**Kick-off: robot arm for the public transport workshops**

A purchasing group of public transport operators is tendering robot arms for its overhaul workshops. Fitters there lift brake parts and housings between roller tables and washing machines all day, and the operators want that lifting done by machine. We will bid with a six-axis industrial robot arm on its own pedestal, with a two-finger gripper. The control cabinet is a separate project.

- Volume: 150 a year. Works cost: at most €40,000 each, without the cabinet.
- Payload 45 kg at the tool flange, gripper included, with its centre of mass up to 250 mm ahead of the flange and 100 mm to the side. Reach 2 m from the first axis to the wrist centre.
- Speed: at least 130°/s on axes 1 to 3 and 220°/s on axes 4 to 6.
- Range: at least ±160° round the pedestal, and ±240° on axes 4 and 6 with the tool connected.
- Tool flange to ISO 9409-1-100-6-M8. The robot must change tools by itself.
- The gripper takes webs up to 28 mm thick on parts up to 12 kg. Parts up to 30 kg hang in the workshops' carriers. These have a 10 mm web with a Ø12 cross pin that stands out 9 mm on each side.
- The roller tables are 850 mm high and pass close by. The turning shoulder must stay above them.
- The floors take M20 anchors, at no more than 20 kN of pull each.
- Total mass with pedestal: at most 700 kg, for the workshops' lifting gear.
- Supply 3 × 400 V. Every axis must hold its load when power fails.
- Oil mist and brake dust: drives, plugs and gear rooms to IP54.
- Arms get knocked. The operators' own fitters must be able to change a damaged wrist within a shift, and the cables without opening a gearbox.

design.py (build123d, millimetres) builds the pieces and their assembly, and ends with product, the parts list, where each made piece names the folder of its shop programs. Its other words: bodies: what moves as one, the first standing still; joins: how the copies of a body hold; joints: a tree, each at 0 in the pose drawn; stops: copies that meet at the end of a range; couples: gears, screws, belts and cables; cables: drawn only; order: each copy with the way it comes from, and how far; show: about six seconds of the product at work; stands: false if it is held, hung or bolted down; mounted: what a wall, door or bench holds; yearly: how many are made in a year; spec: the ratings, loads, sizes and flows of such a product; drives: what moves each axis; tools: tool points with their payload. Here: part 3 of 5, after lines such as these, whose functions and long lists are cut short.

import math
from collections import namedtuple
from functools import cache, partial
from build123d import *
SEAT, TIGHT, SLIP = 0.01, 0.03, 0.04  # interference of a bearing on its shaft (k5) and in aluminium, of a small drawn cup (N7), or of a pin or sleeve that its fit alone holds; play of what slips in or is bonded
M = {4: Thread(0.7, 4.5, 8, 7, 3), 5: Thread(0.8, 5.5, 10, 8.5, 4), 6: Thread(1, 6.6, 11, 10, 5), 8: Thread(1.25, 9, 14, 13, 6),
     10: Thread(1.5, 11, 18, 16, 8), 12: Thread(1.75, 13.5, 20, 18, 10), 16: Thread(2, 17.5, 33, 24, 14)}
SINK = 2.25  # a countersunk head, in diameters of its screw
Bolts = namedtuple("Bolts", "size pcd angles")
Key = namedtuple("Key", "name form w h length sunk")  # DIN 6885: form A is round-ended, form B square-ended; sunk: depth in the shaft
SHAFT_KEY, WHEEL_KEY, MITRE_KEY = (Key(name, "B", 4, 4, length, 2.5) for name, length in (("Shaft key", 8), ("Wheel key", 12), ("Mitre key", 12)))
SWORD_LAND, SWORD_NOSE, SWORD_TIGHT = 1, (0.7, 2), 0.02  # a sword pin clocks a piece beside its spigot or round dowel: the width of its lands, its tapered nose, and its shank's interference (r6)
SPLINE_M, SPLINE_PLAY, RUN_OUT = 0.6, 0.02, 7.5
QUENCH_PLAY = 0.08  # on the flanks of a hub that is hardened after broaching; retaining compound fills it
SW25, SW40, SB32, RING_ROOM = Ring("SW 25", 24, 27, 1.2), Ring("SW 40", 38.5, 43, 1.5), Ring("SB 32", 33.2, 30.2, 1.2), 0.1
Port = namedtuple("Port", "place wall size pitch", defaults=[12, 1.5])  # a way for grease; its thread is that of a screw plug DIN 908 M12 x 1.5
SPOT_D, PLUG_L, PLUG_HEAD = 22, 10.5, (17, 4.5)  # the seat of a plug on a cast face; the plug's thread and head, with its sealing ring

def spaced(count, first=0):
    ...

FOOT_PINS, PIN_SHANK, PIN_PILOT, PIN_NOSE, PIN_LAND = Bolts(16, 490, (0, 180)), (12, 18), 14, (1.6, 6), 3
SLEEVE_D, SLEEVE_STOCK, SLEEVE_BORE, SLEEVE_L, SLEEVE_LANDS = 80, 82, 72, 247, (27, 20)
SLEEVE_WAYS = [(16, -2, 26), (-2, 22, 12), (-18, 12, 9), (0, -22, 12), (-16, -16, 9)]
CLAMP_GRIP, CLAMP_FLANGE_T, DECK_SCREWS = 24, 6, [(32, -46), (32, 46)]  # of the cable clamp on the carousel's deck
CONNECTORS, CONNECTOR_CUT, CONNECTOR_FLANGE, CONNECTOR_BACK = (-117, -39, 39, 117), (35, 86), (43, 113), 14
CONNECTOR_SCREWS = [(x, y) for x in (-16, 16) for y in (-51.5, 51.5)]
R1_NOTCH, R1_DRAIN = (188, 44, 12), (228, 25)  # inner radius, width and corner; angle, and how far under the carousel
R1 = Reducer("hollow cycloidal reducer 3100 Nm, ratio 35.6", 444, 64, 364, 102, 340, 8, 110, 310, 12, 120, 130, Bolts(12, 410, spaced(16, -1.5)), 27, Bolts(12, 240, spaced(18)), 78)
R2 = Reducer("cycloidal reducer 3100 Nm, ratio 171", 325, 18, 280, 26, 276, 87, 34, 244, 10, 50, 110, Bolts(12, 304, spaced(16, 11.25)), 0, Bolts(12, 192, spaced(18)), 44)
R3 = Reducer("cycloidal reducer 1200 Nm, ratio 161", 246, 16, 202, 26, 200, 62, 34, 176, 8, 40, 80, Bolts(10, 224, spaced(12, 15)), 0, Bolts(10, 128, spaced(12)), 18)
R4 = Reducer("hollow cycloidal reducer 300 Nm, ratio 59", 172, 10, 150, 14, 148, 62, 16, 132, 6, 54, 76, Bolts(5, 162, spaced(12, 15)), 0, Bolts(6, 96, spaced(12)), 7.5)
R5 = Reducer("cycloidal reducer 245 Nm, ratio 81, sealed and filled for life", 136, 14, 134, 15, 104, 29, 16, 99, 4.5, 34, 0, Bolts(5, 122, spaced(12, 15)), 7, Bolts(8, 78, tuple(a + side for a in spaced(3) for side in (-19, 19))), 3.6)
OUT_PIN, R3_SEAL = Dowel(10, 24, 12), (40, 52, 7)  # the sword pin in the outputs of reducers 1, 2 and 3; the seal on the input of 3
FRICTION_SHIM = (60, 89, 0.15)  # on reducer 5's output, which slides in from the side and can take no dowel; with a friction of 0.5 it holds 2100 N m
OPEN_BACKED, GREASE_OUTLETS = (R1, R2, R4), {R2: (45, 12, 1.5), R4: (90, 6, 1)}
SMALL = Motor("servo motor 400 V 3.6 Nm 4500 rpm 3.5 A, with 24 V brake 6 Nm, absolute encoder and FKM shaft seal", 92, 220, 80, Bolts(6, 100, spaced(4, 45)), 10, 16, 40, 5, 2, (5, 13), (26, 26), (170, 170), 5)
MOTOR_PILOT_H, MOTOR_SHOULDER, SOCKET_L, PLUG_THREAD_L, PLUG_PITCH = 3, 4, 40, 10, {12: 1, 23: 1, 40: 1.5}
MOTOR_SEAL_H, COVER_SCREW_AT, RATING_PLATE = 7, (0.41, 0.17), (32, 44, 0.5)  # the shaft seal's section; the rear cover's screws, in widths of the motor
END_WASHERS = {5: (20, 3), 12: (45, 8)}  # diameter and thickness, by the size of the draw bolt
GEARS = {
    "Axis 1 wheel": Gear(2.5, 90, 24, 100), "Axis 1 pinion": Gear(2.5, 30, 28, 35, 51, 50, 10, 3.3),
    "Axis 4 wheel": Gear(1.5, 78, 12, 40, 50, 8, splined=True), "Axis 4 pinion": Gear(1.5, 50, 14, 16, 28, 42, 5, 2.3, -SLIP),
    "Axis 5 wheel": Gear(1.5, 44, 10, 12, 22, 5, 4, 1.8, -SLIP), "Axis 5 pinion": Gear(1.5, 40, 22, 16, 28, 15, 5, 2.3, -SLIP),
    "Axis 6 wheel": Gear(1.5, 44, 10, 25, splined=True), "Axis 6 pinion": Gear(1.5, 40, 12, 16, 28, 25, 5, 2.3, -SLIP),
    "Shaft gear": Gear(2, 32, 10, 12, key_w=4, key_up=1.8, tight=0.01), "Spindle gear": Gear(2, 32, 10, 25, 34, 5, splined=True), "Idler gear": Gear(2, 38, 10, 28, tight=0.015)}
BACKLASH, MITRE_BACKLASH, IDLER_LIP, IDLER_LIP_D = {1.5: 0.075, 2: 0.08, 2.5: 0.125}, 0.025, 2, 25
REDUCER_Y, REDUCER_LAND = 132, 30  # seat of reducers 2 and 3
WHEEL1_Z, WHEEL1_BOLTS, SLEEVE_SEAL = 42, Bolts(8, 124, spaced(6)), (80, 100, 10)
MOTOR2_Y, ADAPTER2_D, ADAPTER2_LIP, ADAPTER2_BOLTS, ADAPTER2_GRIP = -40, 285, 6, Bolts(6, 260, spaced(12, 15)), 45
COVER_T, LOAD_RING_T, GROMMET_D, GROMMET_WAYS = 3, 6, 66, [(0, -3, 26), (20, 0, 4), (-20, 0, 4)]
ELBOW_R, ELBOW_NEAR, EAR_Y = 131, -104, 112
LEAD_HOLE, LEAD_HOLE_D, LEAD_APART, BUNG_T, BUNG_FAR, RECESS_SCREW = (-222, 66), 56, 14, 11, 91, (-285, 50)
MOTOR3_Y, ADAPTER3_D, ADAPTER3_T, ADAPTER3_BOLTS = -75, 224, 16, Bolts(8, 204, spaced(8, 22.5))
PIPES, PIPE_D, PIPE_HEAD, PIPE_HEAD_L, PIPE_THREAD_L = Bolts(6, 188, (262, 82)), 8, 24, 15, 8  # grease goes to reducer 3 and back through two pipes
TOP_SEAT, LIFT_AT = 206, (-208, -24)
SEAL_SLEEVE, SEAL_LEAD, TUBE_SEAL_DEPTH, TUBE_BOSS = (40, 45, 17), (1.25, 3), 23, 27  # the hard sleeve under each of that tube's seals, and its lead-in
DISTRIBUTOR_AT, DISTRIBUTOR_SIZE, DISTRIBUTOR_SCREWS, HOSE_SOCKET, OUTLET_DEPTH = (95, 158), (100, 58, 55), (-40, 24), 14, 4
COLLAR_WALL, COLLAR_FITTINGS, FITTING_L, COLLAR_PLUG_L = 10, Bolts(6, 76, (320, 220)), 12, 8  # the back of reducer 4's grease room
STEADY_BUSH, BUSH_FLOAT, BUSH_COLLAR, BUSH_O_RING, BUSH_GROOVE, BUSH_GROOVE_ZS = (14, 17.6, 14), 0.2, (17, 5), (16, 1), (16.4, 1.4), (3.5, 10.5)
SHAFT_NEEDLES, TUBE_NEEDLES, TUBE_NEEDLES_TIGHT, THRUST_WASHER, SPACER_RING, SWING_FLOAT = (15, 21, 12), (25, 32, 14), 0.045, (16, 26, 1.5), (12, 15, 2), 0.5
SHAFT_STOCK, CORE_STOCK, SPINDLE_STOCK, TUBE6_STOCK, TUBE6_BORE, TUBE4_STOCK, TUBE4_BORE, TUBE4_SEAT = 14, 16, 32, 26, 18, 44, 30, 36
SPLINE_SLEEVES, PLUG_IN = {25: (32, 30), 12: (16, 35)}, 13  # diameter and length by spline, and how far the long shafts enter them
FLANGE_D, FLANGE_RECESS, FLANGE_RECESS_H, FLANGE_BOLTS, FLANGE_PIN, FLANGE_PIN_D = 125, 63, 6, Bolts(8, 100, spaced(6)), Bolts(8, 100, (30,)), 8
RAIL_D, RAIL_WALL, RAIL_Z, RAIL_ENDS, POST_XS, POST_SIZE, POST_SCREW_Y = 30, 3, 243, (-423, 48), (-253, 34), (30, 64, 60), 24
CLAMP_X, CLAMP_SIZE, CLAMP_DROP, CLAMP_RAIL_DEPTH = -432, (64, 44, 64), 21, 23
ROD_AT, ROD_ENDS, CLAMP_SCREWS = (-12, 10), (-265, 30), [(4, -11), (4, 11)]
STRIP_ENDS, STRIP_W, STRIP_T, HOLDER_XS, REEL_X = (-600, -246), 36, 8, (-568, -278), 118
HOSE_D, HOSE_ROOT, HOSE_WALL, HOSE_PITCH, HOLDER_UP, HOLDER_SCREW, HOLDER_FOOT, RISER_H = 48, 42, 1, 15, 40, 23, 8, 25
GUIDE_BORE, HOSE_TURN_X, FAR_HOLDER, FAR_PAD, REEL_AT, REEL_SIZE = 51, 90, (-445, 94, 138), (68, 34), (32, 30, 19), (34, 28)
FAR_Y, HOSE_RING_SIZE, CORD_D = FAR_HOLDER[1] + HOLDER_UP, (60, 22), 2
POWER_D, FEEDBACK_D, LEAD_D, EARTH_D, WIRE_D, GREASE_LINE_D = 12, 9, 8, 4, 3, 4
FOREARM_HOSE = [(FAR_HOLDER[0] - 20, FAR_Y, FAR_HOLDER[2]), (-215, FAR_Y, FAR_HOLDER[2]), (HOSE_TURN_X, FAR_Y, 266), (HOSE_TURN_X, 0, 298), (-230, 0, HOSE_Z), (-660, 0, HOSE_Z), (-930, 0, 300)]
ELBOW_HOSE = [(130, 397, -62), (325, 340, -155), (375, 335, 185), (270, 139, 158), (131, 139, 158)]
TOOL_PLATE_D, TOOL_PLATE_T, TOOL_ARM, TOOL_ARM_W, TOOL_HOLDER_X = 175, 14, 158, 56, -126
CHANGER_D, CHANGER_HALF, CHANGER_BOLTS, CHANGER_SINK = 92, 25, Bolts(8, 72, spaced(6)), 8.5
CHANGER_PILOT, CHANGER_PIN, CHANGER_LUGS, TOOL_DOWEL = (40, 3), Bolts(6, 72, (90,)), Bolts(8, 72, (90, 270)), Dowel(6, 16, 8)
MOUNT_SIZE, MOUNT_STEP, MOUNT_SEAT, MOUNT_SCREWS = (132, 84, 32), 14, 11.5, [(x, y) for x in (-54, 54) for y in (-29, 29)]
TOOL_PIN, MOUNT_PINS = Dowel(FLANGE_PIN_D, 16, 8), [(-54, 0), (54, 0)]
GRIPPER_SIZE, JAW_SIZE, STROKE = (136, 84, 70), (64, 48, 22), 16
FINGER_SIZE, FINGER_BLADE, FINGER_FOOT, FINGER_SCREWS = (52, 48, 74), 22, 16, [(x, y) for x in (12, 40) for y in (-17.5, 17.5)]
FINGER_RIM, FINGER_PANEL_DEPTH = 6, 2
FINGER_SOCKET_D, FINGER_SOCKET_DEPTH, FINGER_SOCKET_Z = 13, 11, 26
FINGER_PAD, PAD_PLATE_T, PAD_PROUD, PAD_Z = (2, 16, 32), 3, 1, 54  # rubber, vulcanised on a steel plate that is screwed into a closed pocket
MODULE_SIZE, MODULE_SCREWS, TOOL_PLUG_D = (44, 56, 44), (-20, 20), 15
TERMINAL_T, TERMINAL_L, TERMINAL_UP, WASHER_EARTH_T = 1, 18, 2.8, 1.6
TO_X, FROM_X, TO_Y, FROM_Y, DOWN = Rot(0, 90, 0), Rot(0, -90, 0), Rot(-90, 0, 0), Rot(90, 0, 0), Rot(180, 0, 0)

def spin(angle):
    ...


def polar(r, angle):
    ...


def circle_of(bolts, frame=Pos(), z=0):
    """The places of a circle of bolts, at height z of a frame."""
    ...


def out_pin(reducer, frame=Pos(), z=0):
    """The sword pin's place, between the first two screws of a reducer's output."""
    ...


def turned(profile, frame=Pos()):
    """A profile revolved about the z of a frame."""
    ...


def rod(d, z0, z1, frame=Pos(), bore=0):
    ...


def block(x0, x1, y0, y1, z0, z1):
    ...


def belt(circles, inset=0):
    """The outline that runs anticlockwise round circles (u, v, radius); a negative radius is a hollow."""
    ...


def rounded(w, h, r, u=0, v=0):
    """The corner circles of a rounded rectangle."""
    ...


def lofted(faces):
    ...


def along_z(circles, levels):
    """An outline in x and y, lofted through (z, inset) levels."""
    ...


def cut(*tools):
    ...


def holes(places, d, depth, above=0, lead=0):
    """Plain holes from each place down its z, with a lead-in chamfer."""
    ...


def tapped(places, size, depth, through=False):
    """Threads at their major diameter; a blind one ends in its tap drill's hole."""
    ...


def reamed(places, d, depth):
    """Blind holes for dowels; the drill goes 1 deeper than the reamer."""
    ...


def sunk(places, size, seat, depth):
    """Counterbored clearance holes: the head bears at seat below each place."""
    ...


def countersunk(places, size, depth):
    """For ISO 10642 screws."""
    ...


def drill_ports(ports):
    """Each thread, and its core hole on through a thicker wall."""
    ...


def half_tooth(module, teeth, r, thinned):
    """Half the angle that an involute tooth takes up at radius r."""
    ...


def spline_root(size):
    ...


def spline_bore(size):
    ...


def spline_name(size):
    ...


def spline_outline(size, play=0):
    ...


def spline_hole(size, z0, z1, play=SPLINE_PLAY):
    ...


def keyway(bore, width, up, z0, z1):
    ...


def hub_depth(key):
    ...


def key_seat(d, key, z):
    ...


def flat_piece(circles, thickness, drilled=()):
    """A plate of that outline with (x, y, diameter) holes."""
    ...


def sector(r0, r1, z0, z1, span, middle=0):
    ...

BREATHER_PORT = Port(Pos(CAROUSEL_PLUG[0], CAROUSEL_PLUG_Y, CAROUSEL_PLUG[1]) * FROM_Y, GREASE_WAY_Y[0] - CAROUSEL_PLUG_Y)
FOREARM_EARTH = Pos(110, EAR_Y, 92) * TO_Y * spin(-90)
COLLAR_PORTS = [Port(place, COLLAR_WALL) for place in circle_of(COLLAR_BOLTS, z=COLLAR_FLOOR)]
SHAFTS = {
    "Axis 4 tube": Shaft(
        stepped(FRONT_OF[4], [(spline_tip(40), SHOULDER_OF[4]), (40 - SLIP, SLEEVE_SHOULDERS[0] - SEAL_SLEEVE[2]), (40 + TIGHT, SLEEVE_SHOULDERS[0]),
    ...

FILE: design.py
def spline_spans(end, shoulder):
    """From where to where a spline's teeth run, and its neck."""
    last = shoulder + math.copysign(RUN_OUT, end - shoulder)
    return sorted((end, last)), sorted((last, shoulder))


def groove_span(ring, face, side):
    return sorted((face, face + side * (ring.t + RING_ROOM)))


def make_shaft(name):
    shaft = SHAFTS[name]
    with BuildPart() as part:
        add(turned(shaft.profile))
        for size, end, shoulder in shaft.splines:
            (z0, z1), neck = spline_spans(end, shoulder)
            cut(rod(size + 2, *neck, bore=spline_root(size)))
            extrude(Pos(0, 0, z0) * Face(Wire.make_circle(size / 2 + 1), [spline_outline(size)]), z1 - z0, dir=(0, 0, 1), mode=Mode.SUBTRACT)
        for ring, face, side in shaft.rings:
            cut(rod(max(ring[1:3]), *groove_span(ring, face, side), bore=min(ring[1:3])))
        for d, key, z in shaft.keys:
            key_seat(d, key, z)
        if shaft.centre:
            tapped([Pos(0, 0, max(z for _, z, *_ in shaft.profile))], *shaft.centre)
    return part.part


BUSH = [(r, z, 0.4) for r, z in ((STEADY_BUSH[0] / 2 + TIGHT, 0), (STEADY_BUSH[1] / 2, 0), (STEADY_BUSH[1] / 2, STEADY_BUSH[2]), (STEADY_BUSH[0] / 2 + TIGHT, STEADY_BUSH[2]))]
BUSH_GROOVES = [(z - BUSH_GROOVE[1] / 2, z + BUSH_GROOVE[1] / 2) for z in BUSH_GROOVE_ZS]


def make_steady_bush():
    with BuildPart() as part:
        add(turned(BUSH))
        cut(*(rod(TUBE6_BORE, *groove, bore=BUSH_GROOVE[0]) for groove in BUSH_GROOVES))
    return part.part


def gear_bore(gear):
    return spline_bore(gear.bore) if gear.splined else gear.bore - gear.tight


def gear_blank(name):
    """The turned profile: teeth from z = 0, the hub above them."""
    gear = GEARS[name]
    tip, bore = gear.module * (gear.teeth + 2) / 2, gear_bore(gear) / 2
    if name == "Idler gear":
        return [(IDLER_LIP_D / 2, 0), (tip, 0), (tip, gear.width), (bore, gear.width, 0.4), (bore, IDLER_LIP), (IDLER_LIP_D / 2, IDLER_LIP)]
    hub = [(gear.hub_d / 2, gear.width), (gear.hub_d / 2, gear.width + gear.hub_l, 0.4)] if gear.hub_l else []
    return [(bore, 0, 0.4), (tip, 0), (tip, gear.width), *hub, (bore, gear.width + gear.hub_l, 0.4)]


def make_gear(name):
    gear = GEARS[name]
    m, pitch = gear.module, gear.module * gear.teeth / 2
    root, start, tip, step = pitch - 1.25 * m, pitch - 0.85 * m, pitch + m + 0.2, math.tau / gear.teeth
    flank = [(r, half_tooth(m, gear.teeth, r, BACKLASH[m])) for r in (start, pitch + 0.1 * m, tip)]
    foot = [(root, flank[0][1] + 0.3 * m / root), (root + 0.12 * m, flank[0][1] + 0.09 * m / root), flank[0]]
    edges = []
    for k in range(gear.teeth):
        at = lambda r, angle: (r * math.cos(k * step + angle), r * math.sin(k * step + angle))
        arcs = [[at(r, side * a) for r, a in arc] for side in (-1, 1) for arc in (foot, flank)]
        edges += [Edge.make_three_point_arc(*arc) for arc in arcs]
        edges += [Edge.make_line(arcs[1][2], arcs[3][2]), Edge.make_line(arcs[2][0], at(root, step - foot[0][1]))]
    with BuildPart() as part:
        add(turned(gear_blank(name)))
        extrude(Face(Wire.make_circle(tip + 2), [Wire(edges)]), gear.width, dir=(0, 0, 1), mode=Mode.SUBTRACT)
        if gear.key_w:
            keyway(gear.bore, gear.key_w, gear.key_up, 0, gear.width + gear.hub_l)
        if gear.splined:
            spline_hole(gear.bore, 0, gear.width + gear.hub_l, QUENCH_PLAY)
        if name == "Axis 1 wheel":
            holes(circle_of(WHEEL1_BOLTS, z=gear.width), M[8].clear, gear.width)
    return part.part


# ======== Dress pack and tool


def make_rail():
    return rod(RAIL_D, 0, RAIL_ENDS[1] - RAIL_ENDS[0], bore=RAIL_D - 2 * RAIL_WALL)


def make_cross_rod():
    return rod(RAIL_D, 0, ROD_ENDS[1] - ROD_ENDS[0])


RAIL_FIT = RAIL_D + 0.2


def make_rail_post():
    length, width, height = POST_SIZE
    with BuildPart() as part:
        add(flat_piece(rounded(length, width, 8), height))
        cut(rod(RAIL_FIT, -length, length, Pos(0, 0, RAIL_Z - TOP_SEAT) * TO_X))
        sunk([Pos(0, side * POST_SCREW_Y, height) for side in (-1, 1)], 6, height - 21, height)
        tapped([Pos(0, 0, height)], 8, height - RAIL_Z + TOP_SEAT, through=True)
    return part.part


def make_cross_clamp():
    """Its origin is on the rail's axis."""
    length, width, height = CLAMP_SIZE
    top = height - CLAMP_DROP
    with BuildPart() as part:
        add(Pos(0, 0, -CLAMP_DROP) * flat_piece(rounded(length, width, 3), height))
        holes([Pos(length / 2, 0, 0) * TO_X], RAIL_FIT, CLAMP_RAIL_DEPTH)
        cut(rod(RAIL_FIT, -width, width, Pos(ROD_AT[0], 0, ROD_AT[1]) * TO_Y))
        tapped([Pos(length / 2 - CLAMP_RAIL_DEPTH / 2, 0, top)], 8, top, through=True)
        tapped([Pos(ROD_AT[0], 0, top)], 8, top - ROD_AT[1], through=True)
        tapped([Pos(x, y, top) for x, y in CLAMP_SCREWS], 5, 12)
    return part.part


def make_holder_riser():
    return flat_piece(rounded(60, 26, 5), RISER_H, [(side * HOLDER_SCREW, 0, M[6].clear) for side in (-1, 1)])


def make_hose_strip():
    with BuildPart() as part:
        add(flat_piece(rounded(STRIP_ENDS[1] - STRIP_ENDS[0], STRIP_W, 6, sum(STRIP_ENDS) / 2 - CLAMP_X), STRIP_T, [(x, y, M[5].clear) for x, y in CLAMP_SCREWS]))
        tapped([Pos(x - CLAMP_X + side * HOLDER_SCREW, 0, STRIP_T) for x in HOLDER_XS for side in (-1, 1)], 6, STRIP_T, through=True)
    return part.part


TOOL_PLATE = [(0, 0, TOOL_PLATE_D / 2), (-103, TOOL_ARM_W / 2 + 20, -20), (10 - TOOL_ARM, TOOL_ARM_W / 2 - 10, 10), (10 - TOOL_ARM, 10 - TOOL_ARM_W / 2, 10), (-103, -TOOL_ARM_W / 2 - 20, -20)]
TOOL_PILOT_H = 5
# Two screws close spare threads in the rim: one at the back, and one on the flat that leads to the arm
FLAT_ANGLE = math.degrees(math.atan2(TOOL_PLATE[-1][1], TOOL_PLATE[-1][0]) + math.acos((TOOL_PLATE_D / 2 - TOOL_PLATE[-1][2]) / math.hypot(*TOOL_PLATE[-1][:2])))
RIM_SCREWS = [spin(angle) * Pos(TOOL_PLATE_D / 2, along, -TOOL_PLATE_T / 2) * TO_X for angle, along in ((0, 0), (FLAT_ANGLE, -18))]
PLATE_DOWEL, = circle_of(CHANGER_PIN, Pos(0, 0, -TOOL_PLATE_T) * DOWN * spin(180))
TOOL_PIN_SEAT = circle_of(FLANGE_PIN, DOWN)[0] * DOWN
MOUNT_DOWELS = [*circle_of(CHANGER_PIN, spin(180), MOUNT_SIZE[2]), *(Pos(x, y) * DOWN for x, y in MOUNT_PINS)]


def make_tool_plate():
    """Mates with ISO 9409-1-100-6-M8; its arm carries the hose's end and the tool's module."""
    under = Pos(0, 0, -TOOL_PLATE_T) * DOWN
    with BuildPart() as part:
        add(Pos(0, 0, -TOOL_PLATE_T) * flat_piece(TOOL_PLATE, TOOL_PLATE_T))
        add(turned([(0, 0), ((FLANGE_RECESS - SLIP) / 2, 0), ((FLANGE_RECESS - SLIP) / 2, TOOL_PILOT_H, 0.5), (0, TOOL_PILOT_H)]))
        sunk(circle_of(FLANGE_BOLTS, under), 8, 8.5, TOOL_PLATE_T)
        holes([TOOL_PIN_SEAT], TOOL_PIN.d, TOOL_PIN.sunk)
        holes([under], CHANGER_PILOT[0], CHANGER_PILOT[1] + 1, lead=0.5)
        tapped(circle_of(CHANGER_BOLTS), 8, TOOL_PLATE_T, through=True)
        reamed([PLATE_DOWEL], TOOL_DOWEL.d, TOOL_DOWEL.sunk)
        tapped(RIM_SCREWS, 5, 10)
        tapped([Pos(TOOL_HOLDER_X + side * HOLDER_SCREW, 0) for side in (-1, 1)], 6, TOOL_PLATE_T, through=True)
        tapped([Pos(TOOL_HOLDER_X, y) for y in MODULE_SCREWS], 5, TOOL_PLATE_T, through=True)
    return part.part


MOUNT_TOP = rounded(CHANGER_D, MOUNT_SIZE[1], 12)


def make_gripper_mount():
    height = MOUNT_SIZE[2]
    with BuildPart() as part:
        add([flat_piece(rounded(*MOUNT_SIZE[:2], 12), height - MOUNT_STEP), flat_piece(MOUNT_TOP, height)])
        sunk([Pos(x, y, height - MOUNT_STEP) for x, y in MOUNT_SCREWS], 6, height - MOUNT_STEP - MOUNT_SEAT, height)
        holes([Pos(0, 0, height)], CHANGER_PILOT[0], CHANGER_PILOT[1] + 1, lead=0.5)
        tapped(circle_of(CHANGER_BOLTS, z=height), 8, 16)
        reamed(MOUNT_DOWELS, TOOL_DOWEL.d, TOOL_DOWEL.sunk)
    return part.part


FINGER_TIP = rounded(FINGER_SIZE[0] - PAD_PROUD, FINGER_BLADE, 2, (FINGER_SIZE[0] + PAD_PROUD) / 2)
PAD_OUTLINE, PAD_SEAT = rounded(FINGER_PAD[2], FINGER_PAD[1], 4), Pos(FINGER_PAD[0] + PAD_PLATE_T, 0, PAD_Z) * FROM_X
PAD_POCKET, FINGER_SOCKET = PAD_SEAT * belt(PAD_OUTLINE, -0.1), Pos(PAD_PROUD, 0, FINGER_SOCKET_Z) * FROM_X
FINGER_PANELS = [Pos(FINGER_SIZE[0] / 2, 0, (FINGER_FOOT + FINGER_SIZE[2]) / 2) * side * Pos(0, 0, FINGER_BLADE / 2 - FINGER_PANEL_DEPTH)
                 * belt(rounded(FINGER_SIZE[0] - 2 * FINGER_RIM, FINGER_SIZE[2] - FINGER_FOOT - 2 * FINGER_RIM, 6)) for side in (TO_Y, FROM_Y)]


def make_finger():
    """The face of its pad is x = 0; it stands on its jaw at z = 0."""
    length, width, height = FINGER_SIZE
    with BuildPart() as part:
        add(flat_piece(rounded(length, width, 2, length / 2), FINGER_FOOT))
        add(flat_piece(FINGER_TIP, height))
        holes([Pos(x, y, FINGER_FOOT) for x, y in FINGER_SCREWS], M[6].clear, FINGER_FOOT)
        extrude(FINGER_PANELS, FINGER_PANEL_DEPTH, mode=Mode.SUBTRACT)
        extrude(PAD_POCKET, PAD_SEAT.position.X, mode=Mode.SUBTRACT)
        tapped([PAD_SEAT], 4, 9)
        holes([FINGER_SOCKET], FINGER_SOCKET_D, FINGER_SOCKET_DEPTH, lead=1)
    return part.part


# ======== Bought pieces


def key_socket(af, top, depth):
    with BuildPart() as socket:
        with BuildSketch(Plane.XY.offset(top)):
            RegularPolygon(af / 2, 6, major_radius=False)
        extrude(amount=-depth)
    cut(socket.part)


def make_screw(size, length, kind="ISO4762"):
    r, head = size / 2, M[size].head / 2
    top = {"ISO4762": size, "ISO7380": 0.55 * size}.get(kind, 0)
    heads = {"ISO4762": [(r, 0), (head, 0), (head, top, 0.1 * size), (0, top)],
             "ISO7380": [(r, 0), (0.95 * size, 0), (0.95 * size, 0.1 * size), (0.75 * size, 0.36 * size), (0.4 * size, top), (0, top)],
             "ISO10642": [(r, r - SINK * r), (SINK * r, 0), (0, 0)], "ISO4026": [(r, 0), (0, 0)]}
    with BuildPart() as part:
        add(turned([(0, -length), (r, -length, 0.5), *heads[kind]]))
        key_socket(M[size].key if kind == "ISO4762" else 0.55 * size, top, 0.55 * size if kind == "ISO4762" else 0.4 * size)
    return part.part


def make_dowel(d, length):
    return turned([(0, 0), (d / 2, 0, 0.1 * d), (d / 2, length, 0.1 * d), (0, length)])


def make_washer(bore, d, t):
    return rod(d, 0, t, bore=bore)


def make_o_ring(bore, cord):
    with BuildPart() as part:
        Torus((bore + cord) / 2, cord / 2)
    return part.part


def relieve(d, land, height):
    """Cuts a pin's pilot back to two lands, which bear toward y."""
    half = [(land / 2, -d / 2), (0.35 * (d - SLIP), 0), (land / 2, d / 2)]
    with BuildSketch() as waste:
        Circle(d)
        Polygon(*half, *((-x, -y) for x, y in half), align=None, mode=Mode.SUBTRACT)
    extrude(waste.sketch, height, mode=Mode.SUBTRACT)


def make_foot_pin(sword):
    """Its shoulder is z = 0. A sword pin bears only toward y, and so lets the holes' pitch be 0.1 off."""
    (shank, length), (taper, nose), r = PIN_SHANK, PIN_NOSE, (FOOT_PINS.size - SLIP) / 2
    with BuildPart() as part:
        add(turned([(0, -length), ((shank + TIGHT) / 2, -length, 1), ((shank + TIGHT) / 2, 0), (r, 0), (r, PIN_PILOT - nose), (r - taper, PIN_PILOT), (0, PIN_PILOT)]))
        if sword:
            relieve(FOOT_PINS.size, PIN_LAND, PIN_PILOT)
    return part.part


def make_sword_pin(pin):
    """Its round shank lies below z = 0. The hole that goes over its pilot may be off along x."""
    (taper, nose), shank, r, height = SWORD_NOSE, (pin.d + SWORD_TIGHT) / 2, (pin.d - SLIP) / 2, pin.length - pin.sunk
    with BuildPart() as part:
        add(turned([(0, -pin.sunk), (shank, -pin.sunk, 0.1 * pin.d), (shank, 0), (r, 0), (r, height - nose), (r - taper, height), (0, height)]))
        relieve(pin.d, SWORD_LAND, height)
    return part.part


def make_seal_sleeve():
    """Its shoulder is z = 0; the seal's lip comes on over the taper at its other end."""
    (bore, d, length), (drop, lead) = SEAL_SLEEVE, SEAL_LEAD
    return turned([(bore / 2, 0, 0.3), (d / 2, 0), (d / 2, length - lead), (d / 2 - drop, length), (bore / 2, length)])


def make_key(key):
    """Lies along z, on its seat at x = 0."""
    with BuildPart() as part:
        with BuildSketch(Plane(origin=(0, 0, 0), x_dir=(0, 0, 1), z_dir=(1, 0, 0))):
            (SlotOverall if key.form == "A" else Rectangle)(key.length, key.w)
        extrude(amount=key.h)
    return part.part


def make_snap_ring(ring):
    return sector(min(ring[1:3]) / 2, max(ring[1:3]) / 2, 0, ring.t, 345)


def make_end_washer(size):
    d, t = END_WASHERS[size]
    with BuildPart() as part:
        add(rod(d, 0, t))
        countersunk([Pos(0, 0, t)], size, t)
    return part.part


def make_spline_sleeve(size):
    d, length = SPLINE_SLEEVES[size]
    with BuildPart() as part:
        add(rod(d, 0, length, bore=spline_bore(size)))
        spline_hole(size, 0, length)
    return part.part


def make_race(bearing, outer):
    """One ring of a ball bearing; the outer one is drawn with the balls and shields."""
    bore, outside, width = bearing
    r = bore / 2 + 0.16 * (outside - bore)
    track = [(r, 0.35 * width), (r - 0.3, 0.5 * width), (r, 0.65 * width)]
    if not outer:
        return turned([(bore / 2, 0, 0.3), (r, 0), *track, (r, width), (bore / 2, width, 0.3)])
    lip = outside / 2 - 0.15 * (outside - bore)
    return turned([(r + 0.04, 0.3), (lip, 0.3), (lip, 0), (outside / 2, 0, 0.3), (outside / 2, width, 0.3), (lip, width), (lip, width - 0.3), (r + 0.04, width - 0.3), *((a + 0.04, z) for a, z in reversed(track))])


def make_needles(bearing):
    """A drawn cup with its needles; pressed in, its bore is F8."""
    bore, outside, width = bearing
    r, lip = (bore + TIGHT) / 2, bore / 2 + 0.4
    return turned([(lip, 0), (outside / 2, 0, 0.4), (outside / 2, width, 0.4), (lip, width), (lip, width - 1.5), (r, width - 1.5), (r, 1.5), (lip, 1.5)])


def make_lip_seal(bore, outside, width, squeeze=0.3, oversize=0):
    r, rim = bore / 2, (outside + oversize) / 2
    return turned([(rim, 0), (rim, width), (rim - 0.25 * (rim - r), width), (rim - 0.25 * (rim - r), 0.3 * width), (r + 0.4 * (rim - r), 0.3 * width), (r + 0.3 * (rim - r), 0.8 * width), (r - squeeze, 0.7 * width), (r + 0.15 * (rim - r), 0)])


def make_mitre(gear):
    """A catalogue gear, bored to order; its apex is the origin, and a tooth points to +x."""
    m, r, c = gear.module, gear.module * gear.teeth / 2, math.sqrt(0.5)
    toe, bore = 1 - gear.face * c / r, gear.bore if gear.key else spline_bore(gear.bore)
    cone = lambda h, scale: ((r + h * c) * scale, (r - h * c) * scale)  # h above the pitch cone, at the heel
    with BuildPart() as part:
        add(turned([(bore / 2, gear.front), (cone(-1.5 * m, toe)[0], gear.front), cone(-1.5 * m, toe), cone(0.95 * m, toe), cone(0.95 * m, 1), cone(-2 * m, 1),
                    (gear.hub_d / 2, cone(-2 * m, 1)[1]), (gear.hub_d / 2, gear.back), (bore / 2, gear.back)]))
        side = [(h, math.pi / gear.teeth - half_tooth(m, gear.teeth / c, r / c + h, MITRE_BACKLASH) / c) for h in (-1.25 * m, -0.5 * m, 0.2 * m, 1.1 * m)]
        section = [*side, *((h, -a) for h, a in reversed(side))]
        gap = lofted([Face(Wire.make_polygon([(cone(h, scale)[0], cone(h, scale)[0] * a, cone(h, scale)[1]) for h, a in section])) for scale in (toe - 0.06, 1.06)])
        cut(*(spin(a) * gap for a in spaced(gear.teeth, 180 / gear.teeth)))
        if gear.key:
            keyway(gear.bore, gear.key.w, hub_depth(gear.key), 0, gear.back)
        else:
            spline_hole(gear.bore, 0, gear.back)
    return part.part


# Along a motor, from its flange: front shield, stator, rear shield, brake, encoder
Inside = namedtuple("Inside", "bore journal race shield stator_end brake_end encoder_end")


def inside(motor):
    return Inside(round(0.82 * motor.size), motor.shaft + 8, 2 * motor.shaft + 12, motor.flange_t + 6, round(0.58 * motor.length), round(0.8 * motor.length), round(0.92 * motor.length))


def sockets(motor):
    """Where the power and the feedback plug screw on; both point toward the flange."""
    return [Pos(motor.size / 2 + d / 2 + 6, side * 0.2 * motor.size, -back) for d, back, side in zip(motor.plugs, motor.sockets, (-1, 1))]


def make_motor_housing(motor):
    half, room = motor.size / 2, inside(motor)
    notch = polar(motor.bolts.pcd / 2, 45)[0] - M[motor.bolts.size].head / 2 - 1.5
    with BuildPart() as part:
        add(along_z(rounded(motor.size, motor.size, 0.09 * motor.size), [(-motor.length, 4), (4 - motor.length, 0), (0, 0)]))
        cut(*(spin(a) * along_z(rounded(half, half, M[motor.bolts.size].head / 2, notch + half / 2, notch + half / 2), [(-motor.length - 1, 0), (-motor.flange_t, 0)]) for a in spaced(4)))
        for z in (-room.shield - 4, -room.stator_end, -room.brake_end):  # seams of shields and cover
            cut(*(spin(a) * block(half - 0.6, half + 1, -half, half, z - 2.5, z + 2.5) for a in spaced(4)))
        add(rod(motor.pilot - SLIP, 0, MOTOR_PILOT_H))
        holes(circle_of(motor.bolts), M[motor.bolts.size].clear, motor.flange_t)
        for at, d in zip(sockets(motor), motor.plugs):
            add([at * along_z(rounded(d + 8, d + 2, 5, -4), [(-SOCKET_L, 0), (-8, 0)]), rod(d, -10, 0, at), rod(d - 3, 0, PLUG_THREAD_L, at)])
        cut(rod(room.journal + 1, -motor.length + 8, MOTOR_PILOT_H), rod(room.bore, -room.stator_end, -room.shield), rod(room.bore, 6 - motor.length, -room.stator_end - room.shield))
        cut(rod(room.race, -room.stator_end - 12, 12 - room.shield), rod(room.journal + 2 * MOTOR_SEAL_H, -MOTOR_PILOT_H, MOTOR_PILOT_H))
        for head in (spin(a) * Pos(*(share * motor.size for share in COVER_SCREW_AT), -motor.length) for a in spaced(4)):  # sunk in the rear cover
            cut(rod(M[4].sink, 0, 3, head, bore=M[4].head), rod(M[4].key, 0, 2, head))
        if motor is SMALL:
            add(Pos(0, -half, -0.42 * motor.length) * FROM_Y * along_z(rounded(*RATING_PLATE[:2], 2), [(0, 0), (RATING_PLATE[2], 0)]))
    return part.part


def make_stator(motor):
    room = inside(motor)
    r, bore, z0, z1 = room.bore / 2, 0.3 * room.bore, 4 - room.stator_end, -4 - room.shield
    return turned([(bore, z0 + 14), (bore + 3, z0 + 14), (bore + 3, z0, 3), (r - 3, z0, 3), (r - 3, z0 + 14), (r, z0 + 14), (r, z1 - 14), (r - 3, z1 - 14), (r - 3, z1, 3), (bore + 3, z1, 3), (bore + 3, z1 - 14), (bore, z1 - 14)])


def make_rotor(motor):
    room = inside(motor)
    r, journal, core, z0, z1 = (motor.shaft + SEAT) / 2, (room.journal - SLIP) / 2, 0.3 * room.bore - 0.8, 0.05 - room.stator_end, -0.05 - room.shield
    with BuildPart() as part:
        add(turned([(0, -room.encoder_end), (5, -room.encoder_end), (5, -room.brake_end), (journal, -room.brake_end), (journal, z0), (journal + 3, z0), (journal + 3, z0 + 18), (core, z0 + 18), (core, z1 - 18),
                    (journal + 3, z1 - 18), (journal + 3, z1), (journal, z1), (journal, MOTOR_SHOULDER), (r, MOTOR_SHOULDER), (r, motor.shaft_l, 1), (0, motor.shaft_l)]))
        add(Pos(r - 3, 0, motor.shaft_l / 2 + 2) * make_key(Key("Motor key", "A", motor.key_w, motor.key_up + 3, motor.shaft_l - 12, 3)))
        holes([Pos(0, 0, motor.shaft_l)], *motor.centre)
    return part.part


def make_motor_bearing(motor):
    return rod(inside(motor).race, 0, 12, bore=inside(motor).journal)


def make_brake(motor):
    """Magnet body, armature and friction disc, as one."""
    room = inside(motor)
    r, bore, z0, z1 = room.bore / 2, room.journal / 2 + 1, 2 - room.brake_end, -room.stator_end - room.shield
    return turned([(bore, z0), (r, z0), (r, z1 - 12), (r - 8, z1 - 12), (r - 8, z1 - 6), (r - 2, z1 - 6), (r - 2, z1), (bore, z1)])


def make_encoder(motor):
    room = inside(motor)
    return turned([(5.5, 2 - room.brake_end), (28, 2 - room.brake_end), (28, -room.encoder_end - 2), (25, -room.encoder_end - 2), (25, 6 - room.encoder_end), (5.5, 6 - room.encoder_end)])


def make_encoder_board():
    with BuildPart() as part:
        add(rod(56, -1.6, 0, bore=14))
        add([block(11, 21, -5, 5, -3.2, -1.6), block(-22, -15, -7, 7, -5, -1.6), block(-4, 4, 14, 19, -3.6, -1.6)])
    return part.part


# Along a reducer, from its back: seal, main bearing, two discs, main bearing, and a seal at its nose
Stack = namedtuple("Stack", "seal bearing disc discs_from discs_to")

def stack(reducer):
    length = reducer.body + reducer.nose
    seal, bearing, disc = round(0.08 * length), round(0.14 * length), round(0.14 * length)
    return Stack(seal, bearing, disc, seal + bearing - reducer.body, seal + bearing + 2 * disc - reducer.body)


def posts(reducer):
    """The output screws of reducer 4 pass through its posts."""
    return R4.out_bolts._replace(size=0.11 * R4.race) if reducer is R4 else Bolts(0.11 * reducer.race, 0.5 * reducer.race + 0.42 * reducer.hub, spaced(8))


def on_back(reducer, bolts):
    return circle_of(bolts, Pos(0, 0, -reducer.body) * DOWN)


def grease_outlet(reducer):
    """In the middle of the flange, between the front main bearing and the seal."""
    angle, size, pitch = GREASE_OUTLETS[reducer]
    return Port(spin(angle) * Pos(reducer.flange_d / 2 - 0.5, 0, reducer.flange_t / 2) * TO_X, (reducer.flange_d - reducer.race) / 2, size, pitch)


def make_reducer_case(reducer):
    r, at, bolts = reducer.race / 2, stack(reducer), reducer.case_bolts
    pilot, pins = (reducer.pilot - SLIP) / 2, r - 0.4 * reducer.section
    with BuildPart() as part:
        add(turned([(r, -reducer.body), (pilot, -reducer.body, 1), (pilot, 0), (reducer.flange_d / 2, 0), (reducer.flange_d / 2, reducer.flange_t), (reducer.nose_d / 2, reducer.flange_t),
                    (reducer.nose_d / 2, reducer.nose), (r, reducer.nose), (r, at.discs_to), (pins, at.discs_to), (pins, at.discs_from), (r, at.discs_from)]))
        holes(circle_of(bolts, z=reducer.flange_t), M[bolts.size].clear, reducer.flange_t)
        if reducer is R1:  # the screws' heads stand in notches; its maker's drain screw is in the rim
            cut(*(spin(a) * along_z(rounded(60, *R1_NOTCH[1:], R1_NOTCH[0] + 30), [(reducer.flange_t - reducer.sunk, 0), (reducer.flange_t, 0)]) for a in bolts.angles))
            add(spin(-R1_DRAIN[0]) * Pos(reducer.flange_d / 2 - 0.5, 0, R1_DRAIN[1]) * TO_X * make_stud(6, 2, 12, 5, 4))
        elif reducer.sunk:
            holes(circle_of(bolts, z=reducer.nose), M[bolts.size].sink, reducer.nose - reducer.flange_t + reducer.sunk)
        if reducer is R5:  # a shield round the input, for the case is what turns
            add(rod(2 * pilot - 2, -reducer.body - 2, -reducer.body, bore=reducer.hub + 1))
        if reducer is R2:
            holes(on_back(R2, ADAPTER2_BOLTS), 6, 18)
        if reducer in GREASE_OUTLETS:
            port = grease_outlet(reducer)
            holes([port.place], 1.45 * port.size, 0, above=1)
            drill_ports([port])
        if reducer is R3:  # two grease ways to its discs
            way_in = at.discs_from + at.disc + reducer.body
            holes(on_back(R3, PIPES), PIPES.size, PIPE_THREAD_L + 2)
            holes(on_back(R3, PIPES), 3, way_in + 2)
            holes([Pos(0, 0, way_in - reducer.body) * spin(-a) * Pos(PIPES.pcd / 2, 0) * TO_X for a in PIPES.angles], 2.5, reducer.section + 3)
    return part.part


def output_depth(reducer):
    return 2 * reducer.out_bolts.size


def make_reducer_output(reducer):
    """Two flanges, joined by posts that pass through the discs."""
    d, at = reducer.race - 2 * reducer.section - SLIP, stack(reducer)
    with BuildPart() as part:
        add([rod(d, 0.5 - reducer.body - 0.5 * (reducer is R4), at.discs_from), rod(d, at.discs_to, reducer.out), *(rod(posts(reducer).size, at.discs_from, at.discs_to, p) for p in circle_of(posts(reducer)))])
        if reducer.spigot:
            add(turned([(0, reducer.out), ((reducer.spigot - SLIP) / 2, reducer.out), ((reducer.spigot - SLIP) / 2, reducer.out + 5, 1), (0, reducer.out + 5)]))
        cut(rod(reducer.hub, -reducer.body, reducer.out + 5 if reducer in (R1, R4) or not reducer.spigot else reducer.out - 4))
        holes(circle_of(reducer.out_bolts, z=reducer.out), *((M[6].clear, reducer.out + reducer.body) if reducer is R4 else (reducer.out_bolts.size, output_depth(reducer))))
        if reducer in (R1, R2, R3):
            holes([out_pin(reducer, z=reducer.out)], OUT_PIN.d, OUT_PIN.sunk)
        if reducer is R3:
            cut(rod(R3_SEAL[1], -reducer.body, 0.5 - reducer.body + R3_SEAL[2]))
    return part.part


def make_friction_shim():
    (bore, d, t), bolts = FRICTION_SHIM, R5.out_bolts
    return flat_piece([(0, 0, d / 2)], t, [(0, 0, bore), *((*polar(bolts.pcd / 2, a), M[bolts.size].clear) for a in bolts.angles)])


def make_reducer_disc(reducer):
    with BuildPart() as part:
        add(rod(reducer.race - reducer.section, 0.5, stack(reducer).disc - 0.5, bore=reducer.hub + 5))
        holes(circle_of(posts(reducer), z=stack(reducer).disc), posts(reducer).size, stack(reducer).disc)
    return part.part


def make_main_bearing(reducer):
    width, gaps = stack(reducer).bearing, Bolts(0.6 * reducer.section, reducer.race - reducer.section, spaced(16))
    with BuildPart() as part:
        add(rod(reducer.race, 0, width, bore=reducer.race - 2 * reducer.section))
        if reducer in GREASE_OUTLETS:
            holes(circle_of(gaps, z=width), gaps.size, width)
    return part.part


def make_reducer_seal(reducer):
    return make_lip_seal(reducer.race - 2 * reducer.section, reducer.race, stack(reducer).seal, 0.16 * reducer.section)


def make_reducer_input(reducer, tail, size, key_w=0):
    """The eccentric shaft, whose tail reaches that far behind the seat; it is keyed on a motor's shaft of that size, or splined, or, in reducer 1, bored plain and bolted to its wheel."""
    at, r, nose = stack(reducer), (reducer.hub - SLIP) / 2, reducer.out - 7
    bore = size + SLIP if key_w else size if reducer is R1 else spline_bore(size)
    with BuildPart() as part:
        add(turned([(bore / 2, -tail, 0.5), (r, -tail), (r, at.discs_from + 0.05), (r + 2.2, at.discs_from + 0.05), (r + 2.2, at.discs_to - 0.05), (r, at.discs_to - 0.05), (r, nose), (bore / 2, nose)]))
        if key_w:
            keyway(bore, key_w, 3.3, -tail, -tail + 80)
        elif reducer is R1:  # the flange and pilot for the wheel of axis 1
            add([rod(WHEEL1_BOLTS.pcd + 20, -WHEEL1_Z, 22 - WHEEL1_Z, bore=bore), rod(GEARS["Axis 1 wheel"].bore - SLIP, -WHEEL1_Z - 12, -WHEEL1_Z, bore=bore)])
            holes(circle_of(WHEEL1_BOLTS, Pos(0, 0, -WHEEL1_Z) * DOWN), 8, 19)
        else:
            spline_hole(size, -tail, nose)
    return part.part


def plug_length(d):
    return round(40 + 0.8 * d)


def make_plug(d):
    length = plug_length(d)
    return turned([((d - 3) / 2, 0), (d / 2 + 1, 0, 1), (d / 2 + 1, 18, 1), (d / 2 - 1, 18), (d / 2 - 1, length - 16), (d / 2, length - 16), (d / 2, length - 5), (d / 2 - 5, length), (0, length), (0, PLUG_THREAD_L + 2), ((d - 3) / 2, PLUG_THREAD_L + 2)])


def make_stud(size, length, d, height, key=0):
    """A round head on a threaded stud: a buffer, or a plug."""
    with BuildPart() as part:
        add(turned([(0, -length), (size / 2, -length, 0.5), (size / 2, 0), (d / 2, 0), (d / 2, height, 0.1 * d if height > 6 else 1), (0, height)]))
        if key:
            key_socket(key, height, height + 2)
    return part.part


def make_breather():
    """A screw plug with a way through it; its valve is left out"""
    with BuildPart() as part:
        add(make_stud(BREATHER_PORT.size, PLUG_L, *PLUG_HEAD, 6))
        cut(rod(3, -PLUG_L, 0))
    return part.part


def make_collar_plug():
    with BuildPart() as part:
        add(turned([(0, -COLLAR_PLUG_L), (COLLAR_PORTS[0].size / 2, -COLLAR_PLUG_L, 0.8), (COLLAR_PORTS[0].size / 2, 0), (0, 0)]))
        key_socket(6, 0, COLLAR_PLUG_L / 2)
    return part.part


def make_nipple(length):
    """A grease nipple under its cap; a long one takes a line at its inner end."""
    with BuildPart() as part:
        add(make_stud(6, length, 20, 12))
        cut(rod(2, -length, 9))
    return part.part


def make_line_fitting():
    return turned([(1, -COLLAR_WALL + 2), (3, -COLLAR_WALL + 2, 0.5), (3, 0), (5, 0), (5, FITTING_L, 1), (GREASE_LINE_D / 2, FITTING_L), (GREASE_LINE_D / 2, 2), (1, 2)])


PIPE_L = REDUCER_Y - R3.body - MOTOR3_Y


def make_grease_pipe():
    """Its mouth is z = 0."""
    end = -PIPE_L - PIPE_THREAD_L
    return turned([(6, 0), (PIPE_HEAD / 2, 0, 1), (PIPE_HEAD / 2, -PIPE_HEAD_L), (PIPE_D / 2, -PIPE_HEAD_L), (PIPE_D / 2, -PIPE_L), (3, -PIPE_L), (3, end, 0.5), (1.5, end), (1.5, 2 - PIPE_HEAD_L), (6, 2 - PIPE_HEAD_L)])


def make_connector(columns, rows, pin):
    (width, length), (across, along) = CONNECTOR_FLANGE, (side - 1 for side in CONNECTOR_CUT)
    with BuildPart() as part:
        add(flat_piece(rounded(width, length, 5), 5, [(x, y, M[4].clear) for x, y in CONNECTOR_SCREWS]))
        add([along_z(rounded(width, along + 8, 5), [(5, 0), (29, 0)]), along_z(rounded(across, along, 3), [(-CONNECTOR_BACK, 0), (0, 0)])])
        cut(along_z(rounded(across, along, 3), [(8, 0), (29, 0)]))
        add([block(-pin / 2, pin / 2, -pin / 2, pin / 2, 8, 24).moved(place) for place in GridLocations(across / (columns + 1), along / (rows + 1), columns, rows)])
    return part.part


def make_cable_clamp():
    """Screwed to the carousel's deck, it grips the hanging cables down into the sleeve; its halves are drawn as one"""
    flange = (0, 0, SLEEVE_STOCK / 2 + 6)
    with BuildPart() as part:
        add(flat_piece([circle for x, y in DECK_SCREWS for circle in (flange, (x, y, 7))], CLAMP_FLANGE_T, [(x, y, M[5].clear) for x, y in DECK_SCREWS]))
        add(rod(SLEEVE_BORE - 4, -CLAMP_GRIP, 0))
        cut(*(rod(d, -CLAMP_GRIP, CLAMP_FLANGE_T, Pos(x, y)) for x, y, d in SLEEVE_WAYS))
    return part.part


def make_terminal():
    """Its barrel points to +x."""
    with BuildPart() as part:
        add([flat_piece([(0, 0, 5), (10, 0, 2.5)], TERMINAL_T, [(0, 0, 5.3)]), rod(5.6, 9, TERMINAL_L, Pos(0, 0, TERMINAL_UP) * TO_X)])
    return part.part


def make_grommet():
    r = GROMMET_D / 2
    with BuildPart() as part:
        add(turned([(0, -3), (r + 2, -3, 1), (r + 2, 0), (r, 0), (r, COVER_T), (r + 5, COVER_T), (r + 5, COVER_T + 4, 1), (0, COVER_T + 4)]))
        cut(*(rod(d, -3, COVER_T + 4, Pos(x, y)) for x, y, d in GROMMET_WAYS))
    return part.part


MOTOR3_LEADS = [(0, -LEAD_APART / 2, POWER_D), (0, LEAD_APART / 2, FEEDBACK_D)]


def make_cable_tie():
    leads = [(x, y, d / 2) for x, y, d in MOTOR3_LEADS]
    with BuildPart() as part:
        extrude(belt(leads, -1), 2, both=True)
        add(block(-3, 3, leads[0][1] - leads[0][2] - 5, leads[0][1], -3, 3))
        extrude(belt(leads), 3, both=True, mode=Mode.SUBTRACT)
    return part.part


def make_case(size, screws, r=4, seat=None):
    """A small bought housing that stands on z = 0, with sunk holes for M5."""
    with BuildPart() as part:
        add(along_z(rounded(*size[:2], r), [(0, 0), (size[2] - 2, 0), (size[2], 2)]))
        sunk([Pos(x, y, size[2]) for x, y in screws], 5, size[2] - (seat or size[2] - 6), size[2])
    return part.part


def holder_foot():
    return flat_piece(rounded(60, 26, 5), HOLDER_FOOT, [(side * HOLDER_SCREW, 0, M[6].clear) for side in (-1, 1)])


def make_hose_holder(bore):
    """A hinged clamp or guide on a foot; the hose runs along x."""
    with BuildPart() as part:
        add(holder_foot())
        add([rod(HOSE_D + 14, -12, 12, Pos(0, 0, HOLDER_UP) * TO_X), block(-12, 12, -12, 12, 2, 13), block(-9, 9, -7, 7, HOLDER_UP, HOLDER_UP + HOSE_D / 2 + 11)])
        cut(rod(bore, -13, 13, Pos(0, 0, HOLDER_UP) * TO_X))
    return part.part


REEL_FOOT, (TURN_FROM, TURN_TO) = Pos(REEL_X, 0, TOP_SEAT + RISER_H), (Vector(corner) for corner in FOREARM_HOSE[2:4])
HOSE_RING = Plane((TURN_FROM + TURN_TO) / 2, (1, 0, 0), TURN_TO - TURN_FROM).location


def make_hose_ring():
    """The spring reel's moving part: its cord, and a ring that is wide enough to ride on the hose's ribs."""
    d, width = HOSE_RING_SIZE
    eye, drum = Vector(d / 2 - 2, 0, 0), (HOSE_RING.inverse() * REEL_FOOT * Pos(*REEL_AT) * Pos(0, 0, (REEL_SIZE[0] + CORD_D) / 2)).position
    with BuildPart() as part:
        add(turned([(GUIDE_BORE / 2, -width / 2, 2), (d / 2, -width / 2, 1), (d / 2, width / 2, 1), (GUIDE_BORE / 2, width / 2, 2)]))
        add(rod(CORD_D, 0, (drum - eye).length, Plane(eye, z_dir=drum - eye).location))
    return part.part


def make_spring_reel():
    (x, y, z), (d, width) = REEL_AT, REEL_SIZE
    with BuildPart() as part:
        add([holder_foot(), block(x - 14, x - 4, 10, y, 0, HOLDER_FOOT)])
        add(turned([(0, -width / 2), (d / 2, -width / 2, 2), (d / 2, width / 2, 2), (0, width / 2)], Pos(x, y, z) * TO_Y))
    return part.part


def make_hose(corners, bend):
    """Corrugated and thin-walled, bent at each corner."""
    with BuildLine() as line:
        FilletPolyline(*corners, radius=bend)
    path = line.wire()
    ribs = round(path.length / HOSE_PITCH)
    stations = [(k + part, d) for k in range(ribs) for part, d in ((0, HOSE_D), (0.45, HOSE_D), (0.72, HOSE_ROOT))] + [(ribs, HOSE_D)]
    planes, across = [], Vector(0, 1, 0)
    for s, _ in stations:
        along = path % (s / ribs)
        across = (across - along * across.dot(along)).normalized()
        planes.append(Plane(path @ (s / ribs), across, along))
    outer, inner = ([Wire.make_circle(d / 2 - inset, plane) for (_, d), plane in zip(stations, planes)] for inset in (0, HOSE_WALL))
    with BuildPart() as part:
        add(Solid(Shell([*Shell.make_loft(outer, ruled=True).faces(), *Shell.make_loft(inner, ruled=True).faces(), *(Face(outer[k], [inner[k]]) for k in (0, -1))])))
    return part.part


DISTRIBUTOR = Pos(DISTRIBUTOR_AT[0], EAR_Y - 1, DISTRIBUTOR_AT[1]) * TO_Y
OUTLET_X, OUTLET_Y, OUTLET_FACE = DISTRIBUTOR_AT[0] - DISTRIBUTOR_SIZE[0] / 2, ELBOW_HOSE[-1][1], EAR_Y - 1 + DISTRIBUTOR_SIZE[2]
OUTLET_UNDER, OUTLET_OVER = (DISTRIBUTOR_AT[1] + side * DISTRIBUTOR_SIZE[1] / 2 for side in (-1, 1))
# Where each lead leaves the distributor, in the forearm's frame, and its diameter; a motor has power (0) and feedback (1)
OUTLETS = {
    **{(3, k): (Pos(OUTLET_X, OUTLET_Y, 166 - LEAD_APART * k) * FROM_X, d) for k, d in enumerate((POWER_D, FEEDBACK_D))},
    **{(4, k): (Pos(136, 122 + 12 * k, OUTLET_UNDER) * DOWN, LEAD_D) for k in (0, 1)},
    **{lead: (Pos(135 - 16 * n, OUTLET_Y, OUTLET_OVER), LEAD_D) for n, lead in enumerate(((6, 0), (6, 1), (5, 0), (5, 1)))},
    "tool": (Pos(OUTLET_X, 153, 140) * FROM_X, POWER_D), "sensor": (Pos(70, OUTLET_FACE, 170) * TO_Y, WIRE_D), "arm earth": (Pos(90, OUTLET_FACE, 150) * TO_Y, EARTH_D),
    "forearm earth": (Pos(FOREARM_EARTH.position.X, EAR_Y + WASHER_EARTH_T + TERMINAL_UP, OUTLET_UNDER) * DOWN, EARTH_D)}


def make_distributor():
    """The trunk's cores pass through it unbroken; its halves are drawn as one and solid"""
    with BuildPart() as part:
        add(make_case(DISTRIBUTOR_SIZE, [(x, 0) for x in DISTRIBUTOR_SCREWS], seat=12))
        holes([Pos(DISTRIBUTOR_SIZE[0] / 2, 0, OUTLET_Y - EAR_Y + 1) * TO_X], HOSE_D - 0.3, HOSE_SOCKET)  # squeezes the hose
        for place, d in OUTLETS.values():
            holes([DISTRIBUTOR.inverse() * place], d, OUTLET_DEPTH)
    return part.part


MODULE_SOCKET, GRIPPER_SOCKET = Pos(0, MODULE_SIZE[1] / 2, 22) * TO_Y, Pos(-30, GRIPPER_SIZE[1] / 2, 54) * TO_Y


def make_tool_module():
    with BuildPart() as part:
        add(make_case(MODULE_SIZE, [(0, y) for y in MODULE_SCREWS], seat=14))
        add(rod(TOOL_PLUG_D - 3, -1, PLUG_THREAD_L, MODULE_SOCKET))
    return part.part


def make_changer_half(master):
    """Its coupling face is z = 0; the master's ring of balls catches in the other half, and its two lugs take the torque"""
    with BuildPart() as part:
        add(turned([(0, 0), (CHANGER_D / 2, 0, 1), (CHANGER_D / 2, CHANGER_HALF, 1), ((CHANGER_PILOT[0] - SLIP) / 2, CHANGER_HALF), ((CHANGER_PILOT[0] - SLIP) / 2, CHANGER_HALF + CHANGER_PILOT[1], 0.5), (0, CHANGER_HALF + CHANGER_PILOT[1])]))
        add([block(-CHANGER_D / 2 - 14, -CHANGER_D / 2 + 6, -18, 18, 0, CHANGER_HALF - 4), block(-10, 18, -CHANGER_D / 2 - 6, -CHANGER_D / 2 + 6, 0, 10), block(-10, 18, CHANGER_D / 2 - 6, CHANGER_D / 2 + 6, 0, 10)])
        if master:
            add(turned([(0, 0), (12, 0), (12, -8.1), (12.6, -8.1), (12.6, -9), (10, -14), (0, -14)]))
            add([turned([(0, 0), (CHANGER_LUGS.size / 2, 0), (CHANGER_LUGS.size / 2, -10, 1), (0, -10)], lug) for lug in circle_of(CHANGER_LUGS)])
        else:
            holes([DOWN], 24 + SLIP, 16, lead=1)
            cut(rod(26, 8, 16))
            holes(circle_of(CHANGER_LUGS, DOWN), CHANGER_LUGS.size + SLIP, 11)
        sunk(circle_of(CHANGER_BOLTS, DOWN), CHANGER_BOLTS.size, CHANGER_SINK, CHANGER_HALF)
        holes(circle_of(CHANGER_PIN, z=CHANGER_HALF), TOOL_DOWEL.d, TOOL_DOWEL.sunk + 1)
    return part.part


def jaw_guide(x0, x1, play):
    """The T of a jaw, standing up from z = 0."""
    return [block(x0, x1, -22 - play, 22 + play, 24 - play, 36 + play), block(x0, x1, -13 - play, 13 + play, -1, 25)]


def make_gripper_body():
    """Its underside is z = 0."""
    length, width, height = GRIPPER_SIZE
    with BuildPart() as part:
        add(flat_piece(rounded(length, width, 6), height))
        cut(*jaw_guide(-length, length, 0.05), block(-12 - STROKE - 10, -12, -6, 6, 30, 46), block(12, 12 + STROKE + 10, -6, 6, 30, 46))
        cut(*(block(side * 52 - 17, side * 52 + 17, y, y + 10, 34, 40) for side in (-1, 1) for y in (-width / 2, width / 2 - 10)))  # slots for the sensors
        cut(*(block(side * 52 - 17, side * 52 + 17, y, y + 6, 0, 34) for side in (-1, 1) for y in (-width / 2, width / 2 - 6)))  # the corners are set back below them
        holes([Pos(x, y, height) for x, y in MOUNT_SCREWS], 6, 16)
        holes([Pos(x, y, height) for x, y in MOUNT_PINS], TOOL_DOWEL.d, TOOL_DOWEL.sunk + 1)
        add(rod(TOOL_PLUG_D - 3, -1, PLUG_THREAD_L, GRIPPER_SOCKET))
    return part.part


def make_jaw():
    length, width, height = JAW_SIZE
    with BuildPart() as part:
        add([*jaw_guide(0.5, length, 0), block(0.5, length, -width / 2, width / 2, -height, -0.5), block(12, 22, -5, 5, 30, 45)])
        holes([Pos(x + 0.5, y, -height) * DOWN for x, y in FINGER_SCREWS], 6, 13)
    return part.part


def make_finger_pad():
    return flat_piece(PAD_OUTLINE, FINGER_PAD[0], [(0, 0, SINK * 4 + 0.5)])


def make_pad_plate():
    with BuildPart() as part:
        add(flat_piece(PAD_OUTLINE, PAD_PLATE_T))
        countersunk([Pos(0, 0, PAD_PLATE_T)], 4, PAD_PLATE_T)
    return part.part


# ======== Where each copy sits

Piece = namedtuple("Piece", "make entry copies")  # copies: (body, place)
# Cap screws are grade 12.9, or 10.9 if plated; the foot bolts are 8.8, tightened to 80 kN. All screws are set in thread-locker, which also seals the threads that open into grease.
# The case screws of reducers 1, 2 and 3 hold in cast aluminium, and are tightened to 45, 55 and 38 kN, within 20%; the dog's screw is one of the first.
# Flanges and covers that close a gear room are laid in liquid gasket. "glue" is anaerobic retaining compound.
# The castings are solution-treated and aged to T6 before they are milled.
PIECES, JOINS = {}, []
GREY, DARK_GREY, RED, BLACK = "#858792 paint", "#6f6e79 paint", "#e0140f paint", "#17171a aluminium"
CAST, BAR, GEAR_STEEL, SHAFT_STEEL, MILD = "aluminium A356", "aluminium 6061-T6", "case-hardening steel 16MnCr5", "steel C45", "mild steel S235"


def on(body, *places):
    return [(body, place) for place in places]


def enter(name, make, entry, copies):
    """Lists more copies of a piece, and gives their names."""
    piece = PIECES.setdefault(name, Piece(cache(make), entry, []))
    piece.copies.extend(copies)
    return [f"{name}-{k + 1}" for k in range(len(piece.copies) - len(copies), len(piece.copies))]


def made(name, make, material, finish, copies):
    return enter(name, make, {"folder": name.lower().replace(" ", "_"), "material": material, "finish": finish}, copies)


def bought(name, make, what, copies, finish="steel", material="steel", **more):
    return enter(name, make, {"bought": what, "finish": finish, "material": material, **more}, copies)


def screws(name, size, length, body, places, kind="ISO4762", finish="blackened steel"):
    return enter(name, partial(make_screw, size, length, kind), {"bought": f"{kind} M{size}x{length}", "finish": finish}, on(body, *places))


def point(frame, x=0, y=0, z=0):
    return [round(v, 3) for v in (frame * Pos(x, y, z)).position]


def way(frame, x=0, y=0, z=1):
    return [round(v, 6) for v in ((frame * Pos(x, y, z)).position - frame.position).normalized()]


def threads(places, size, depth, male=False, pitch=None):
    return [{"male": male, "d": size, "pitch": pitch or M[size].pitch, "from": point(p), "to": point(p, z=-depth)} for p in places]


def join(how, first, others):
    JOINS.extend([first, other, how] for other in others)


def where(copy):
    name, _, number = copy.rpartition("-")
    return PIECES[name].copies[int(number) - 1][1]


def put(copies, direction=None, travel=0):
    return [{"put": copies, **({"from": direction, "travel": travel} if direction else {})}]


def push(copies, travel=120, side=1):
    """Steps that bring each copy in along its own z."""
    steps = {}
    for copy in copies:
        steps.setdefault(tuple(way(where(copy), z=side)), []).append(copy)
    return [step for direction, names in steps.items() for step in put(names, list(direction), travel)]


def from_side(copies, axis, lift):
    """Steps that bring each screw in toward an axis, and then down its own."""
    radial = lambda p: Vector(way(axis, p.X, p.Y, 0))
    return [{"put": [copy], "path": [[lift * v for v in way(where(copy))], [round(150 * v, 3) for v in radial((axis.inverse() * where(copy)).position)]]} for copy in copies]


def aside(name, steps, direction, travel):
    """Steps that build a group on the bench, and then bring it in."""
    return [{"group": name, "steps": steps}, *put(["@" + name], direction, travel)]


def meshing(driver, driver_teeth, frame, teeth, contact):
    """The frame turned so that its gear meshes with the driver's at that point, and its turns for one of the driver's."""
    a, b = ((f.inverse() * Pos(*contact)).position for f in (driver, frame))
    sense = math.copysign(1, Vector(way(driver, -a.Y, a.X, 0)).dot(Vector(way(frame, -b.Y, b.X, 0))))
    gap = 0.5 - sense * math.atan2(a.Y, a.X) * driver_teeth / math.tau
    return frame * spin(math.degrees(math.atan2(b.Y, b.X)) + gap % 1 * 360 / teeth), sense * driver_teeth / teeth


def spur(driver, driver_name, frame, name):
    a, b = driver.position, frame.position
    return meshing(driver, GEARS[driver_name].teeth, frame, GEARS[name].teeth, a + (b - a) * GEARS[driver_name].teeth / (GEARS[driver_name].teeth + GEARS[name].teeth))


def mitre(driver, frame, gear):
    return meshing(driver, gear.teeth, frame, gear.teeth, driver.position + (Vector(way(driver)) + Vector(way(frame))) * gear.teeth)


def fit_gear(name, body, place):
    return made(name, partial(make_gear, name), GEAR_STEEL, "steel", on(body, place))


def fit_shaft(name, body, place):
    """The shaft, and its keys in their seats."""
    shaft = made(name, partial(make_shaft, name), SHAFT_STEEL, "steel", on(body, place))
    keys = [bought(key.name, partial(make_key, key), f"parallel key DIN 6885 {key.form} {key.w}x{key.h}x{key.length}", on(body, place * Pos(d / 2 - key.sunk, 0, z)))[0] for d, key, z in SHAFTS[name].keys]
    for copy, (_, key, _) in zip(keys, SHAFTS[name].keys):
        join("glue" if key is MITRE_KEY else "press", shaft[0], [copy])  # a pressed key is tight in a P9 seat, and is drawn size on size
    return shaft, keys


def lay_key(key):
    return put([key], way(where(key), 1, 0, 0), 30)


def slide_key(key):
    """Brings a key along its shaft from the front, through the large mitre gear, and lays it in its seat."""
    return [{"put": [key], "path": [[3 * v for v in way(where(key), 1, 0, 0)], [60 * v for v in way(where(key), z=-1)]]}]


def fit_ring(shaft, k, end):
    """Springs a shaft's snap ring into its groove, from its front (-1) or rear (1) end."""
    ring, face, side = SHAFTS[shaft.rpartition("-")[0]].rings[k]
    place = where(shaft) * Pos(0, 0, min(face, face + side * ring.t))
    return push(bought(f"Snap ring {ring.name}", partial(make_snap_ring, ring), f"snap ring {ring.name}", on(body_of(shaft), place), "blackened steel", "spring steel", flexible=True), 160, end)


def fit_spline_sleeve(size, shaft, z):
    """Bonded on a shaft of the wrist; a long shaft slides into its other half."""
    sleeve = bought(f"Spline sleeve {size}", partial(make_spline_sleeve, size), f"spline sleeve {spline_name(size)}, {SPLINE_SLEEVES[size][1]} long", on(body_of(shaft), where(shaft) * Pos(0, 0, z)))
    join("glue", shaft, sleeve)
    return push(sleeve)


def fit_spacer(shaft, z):
    bore, d, length = SPACER_RING
    return push(bought("Bearing spacer", partial(rod, d, 0, length, bore=bore + 0.1), f"spacer ring {bore} x {d} x {length}", on(body_of(shaft), where(shaft) * Pos(0, 0, z))))
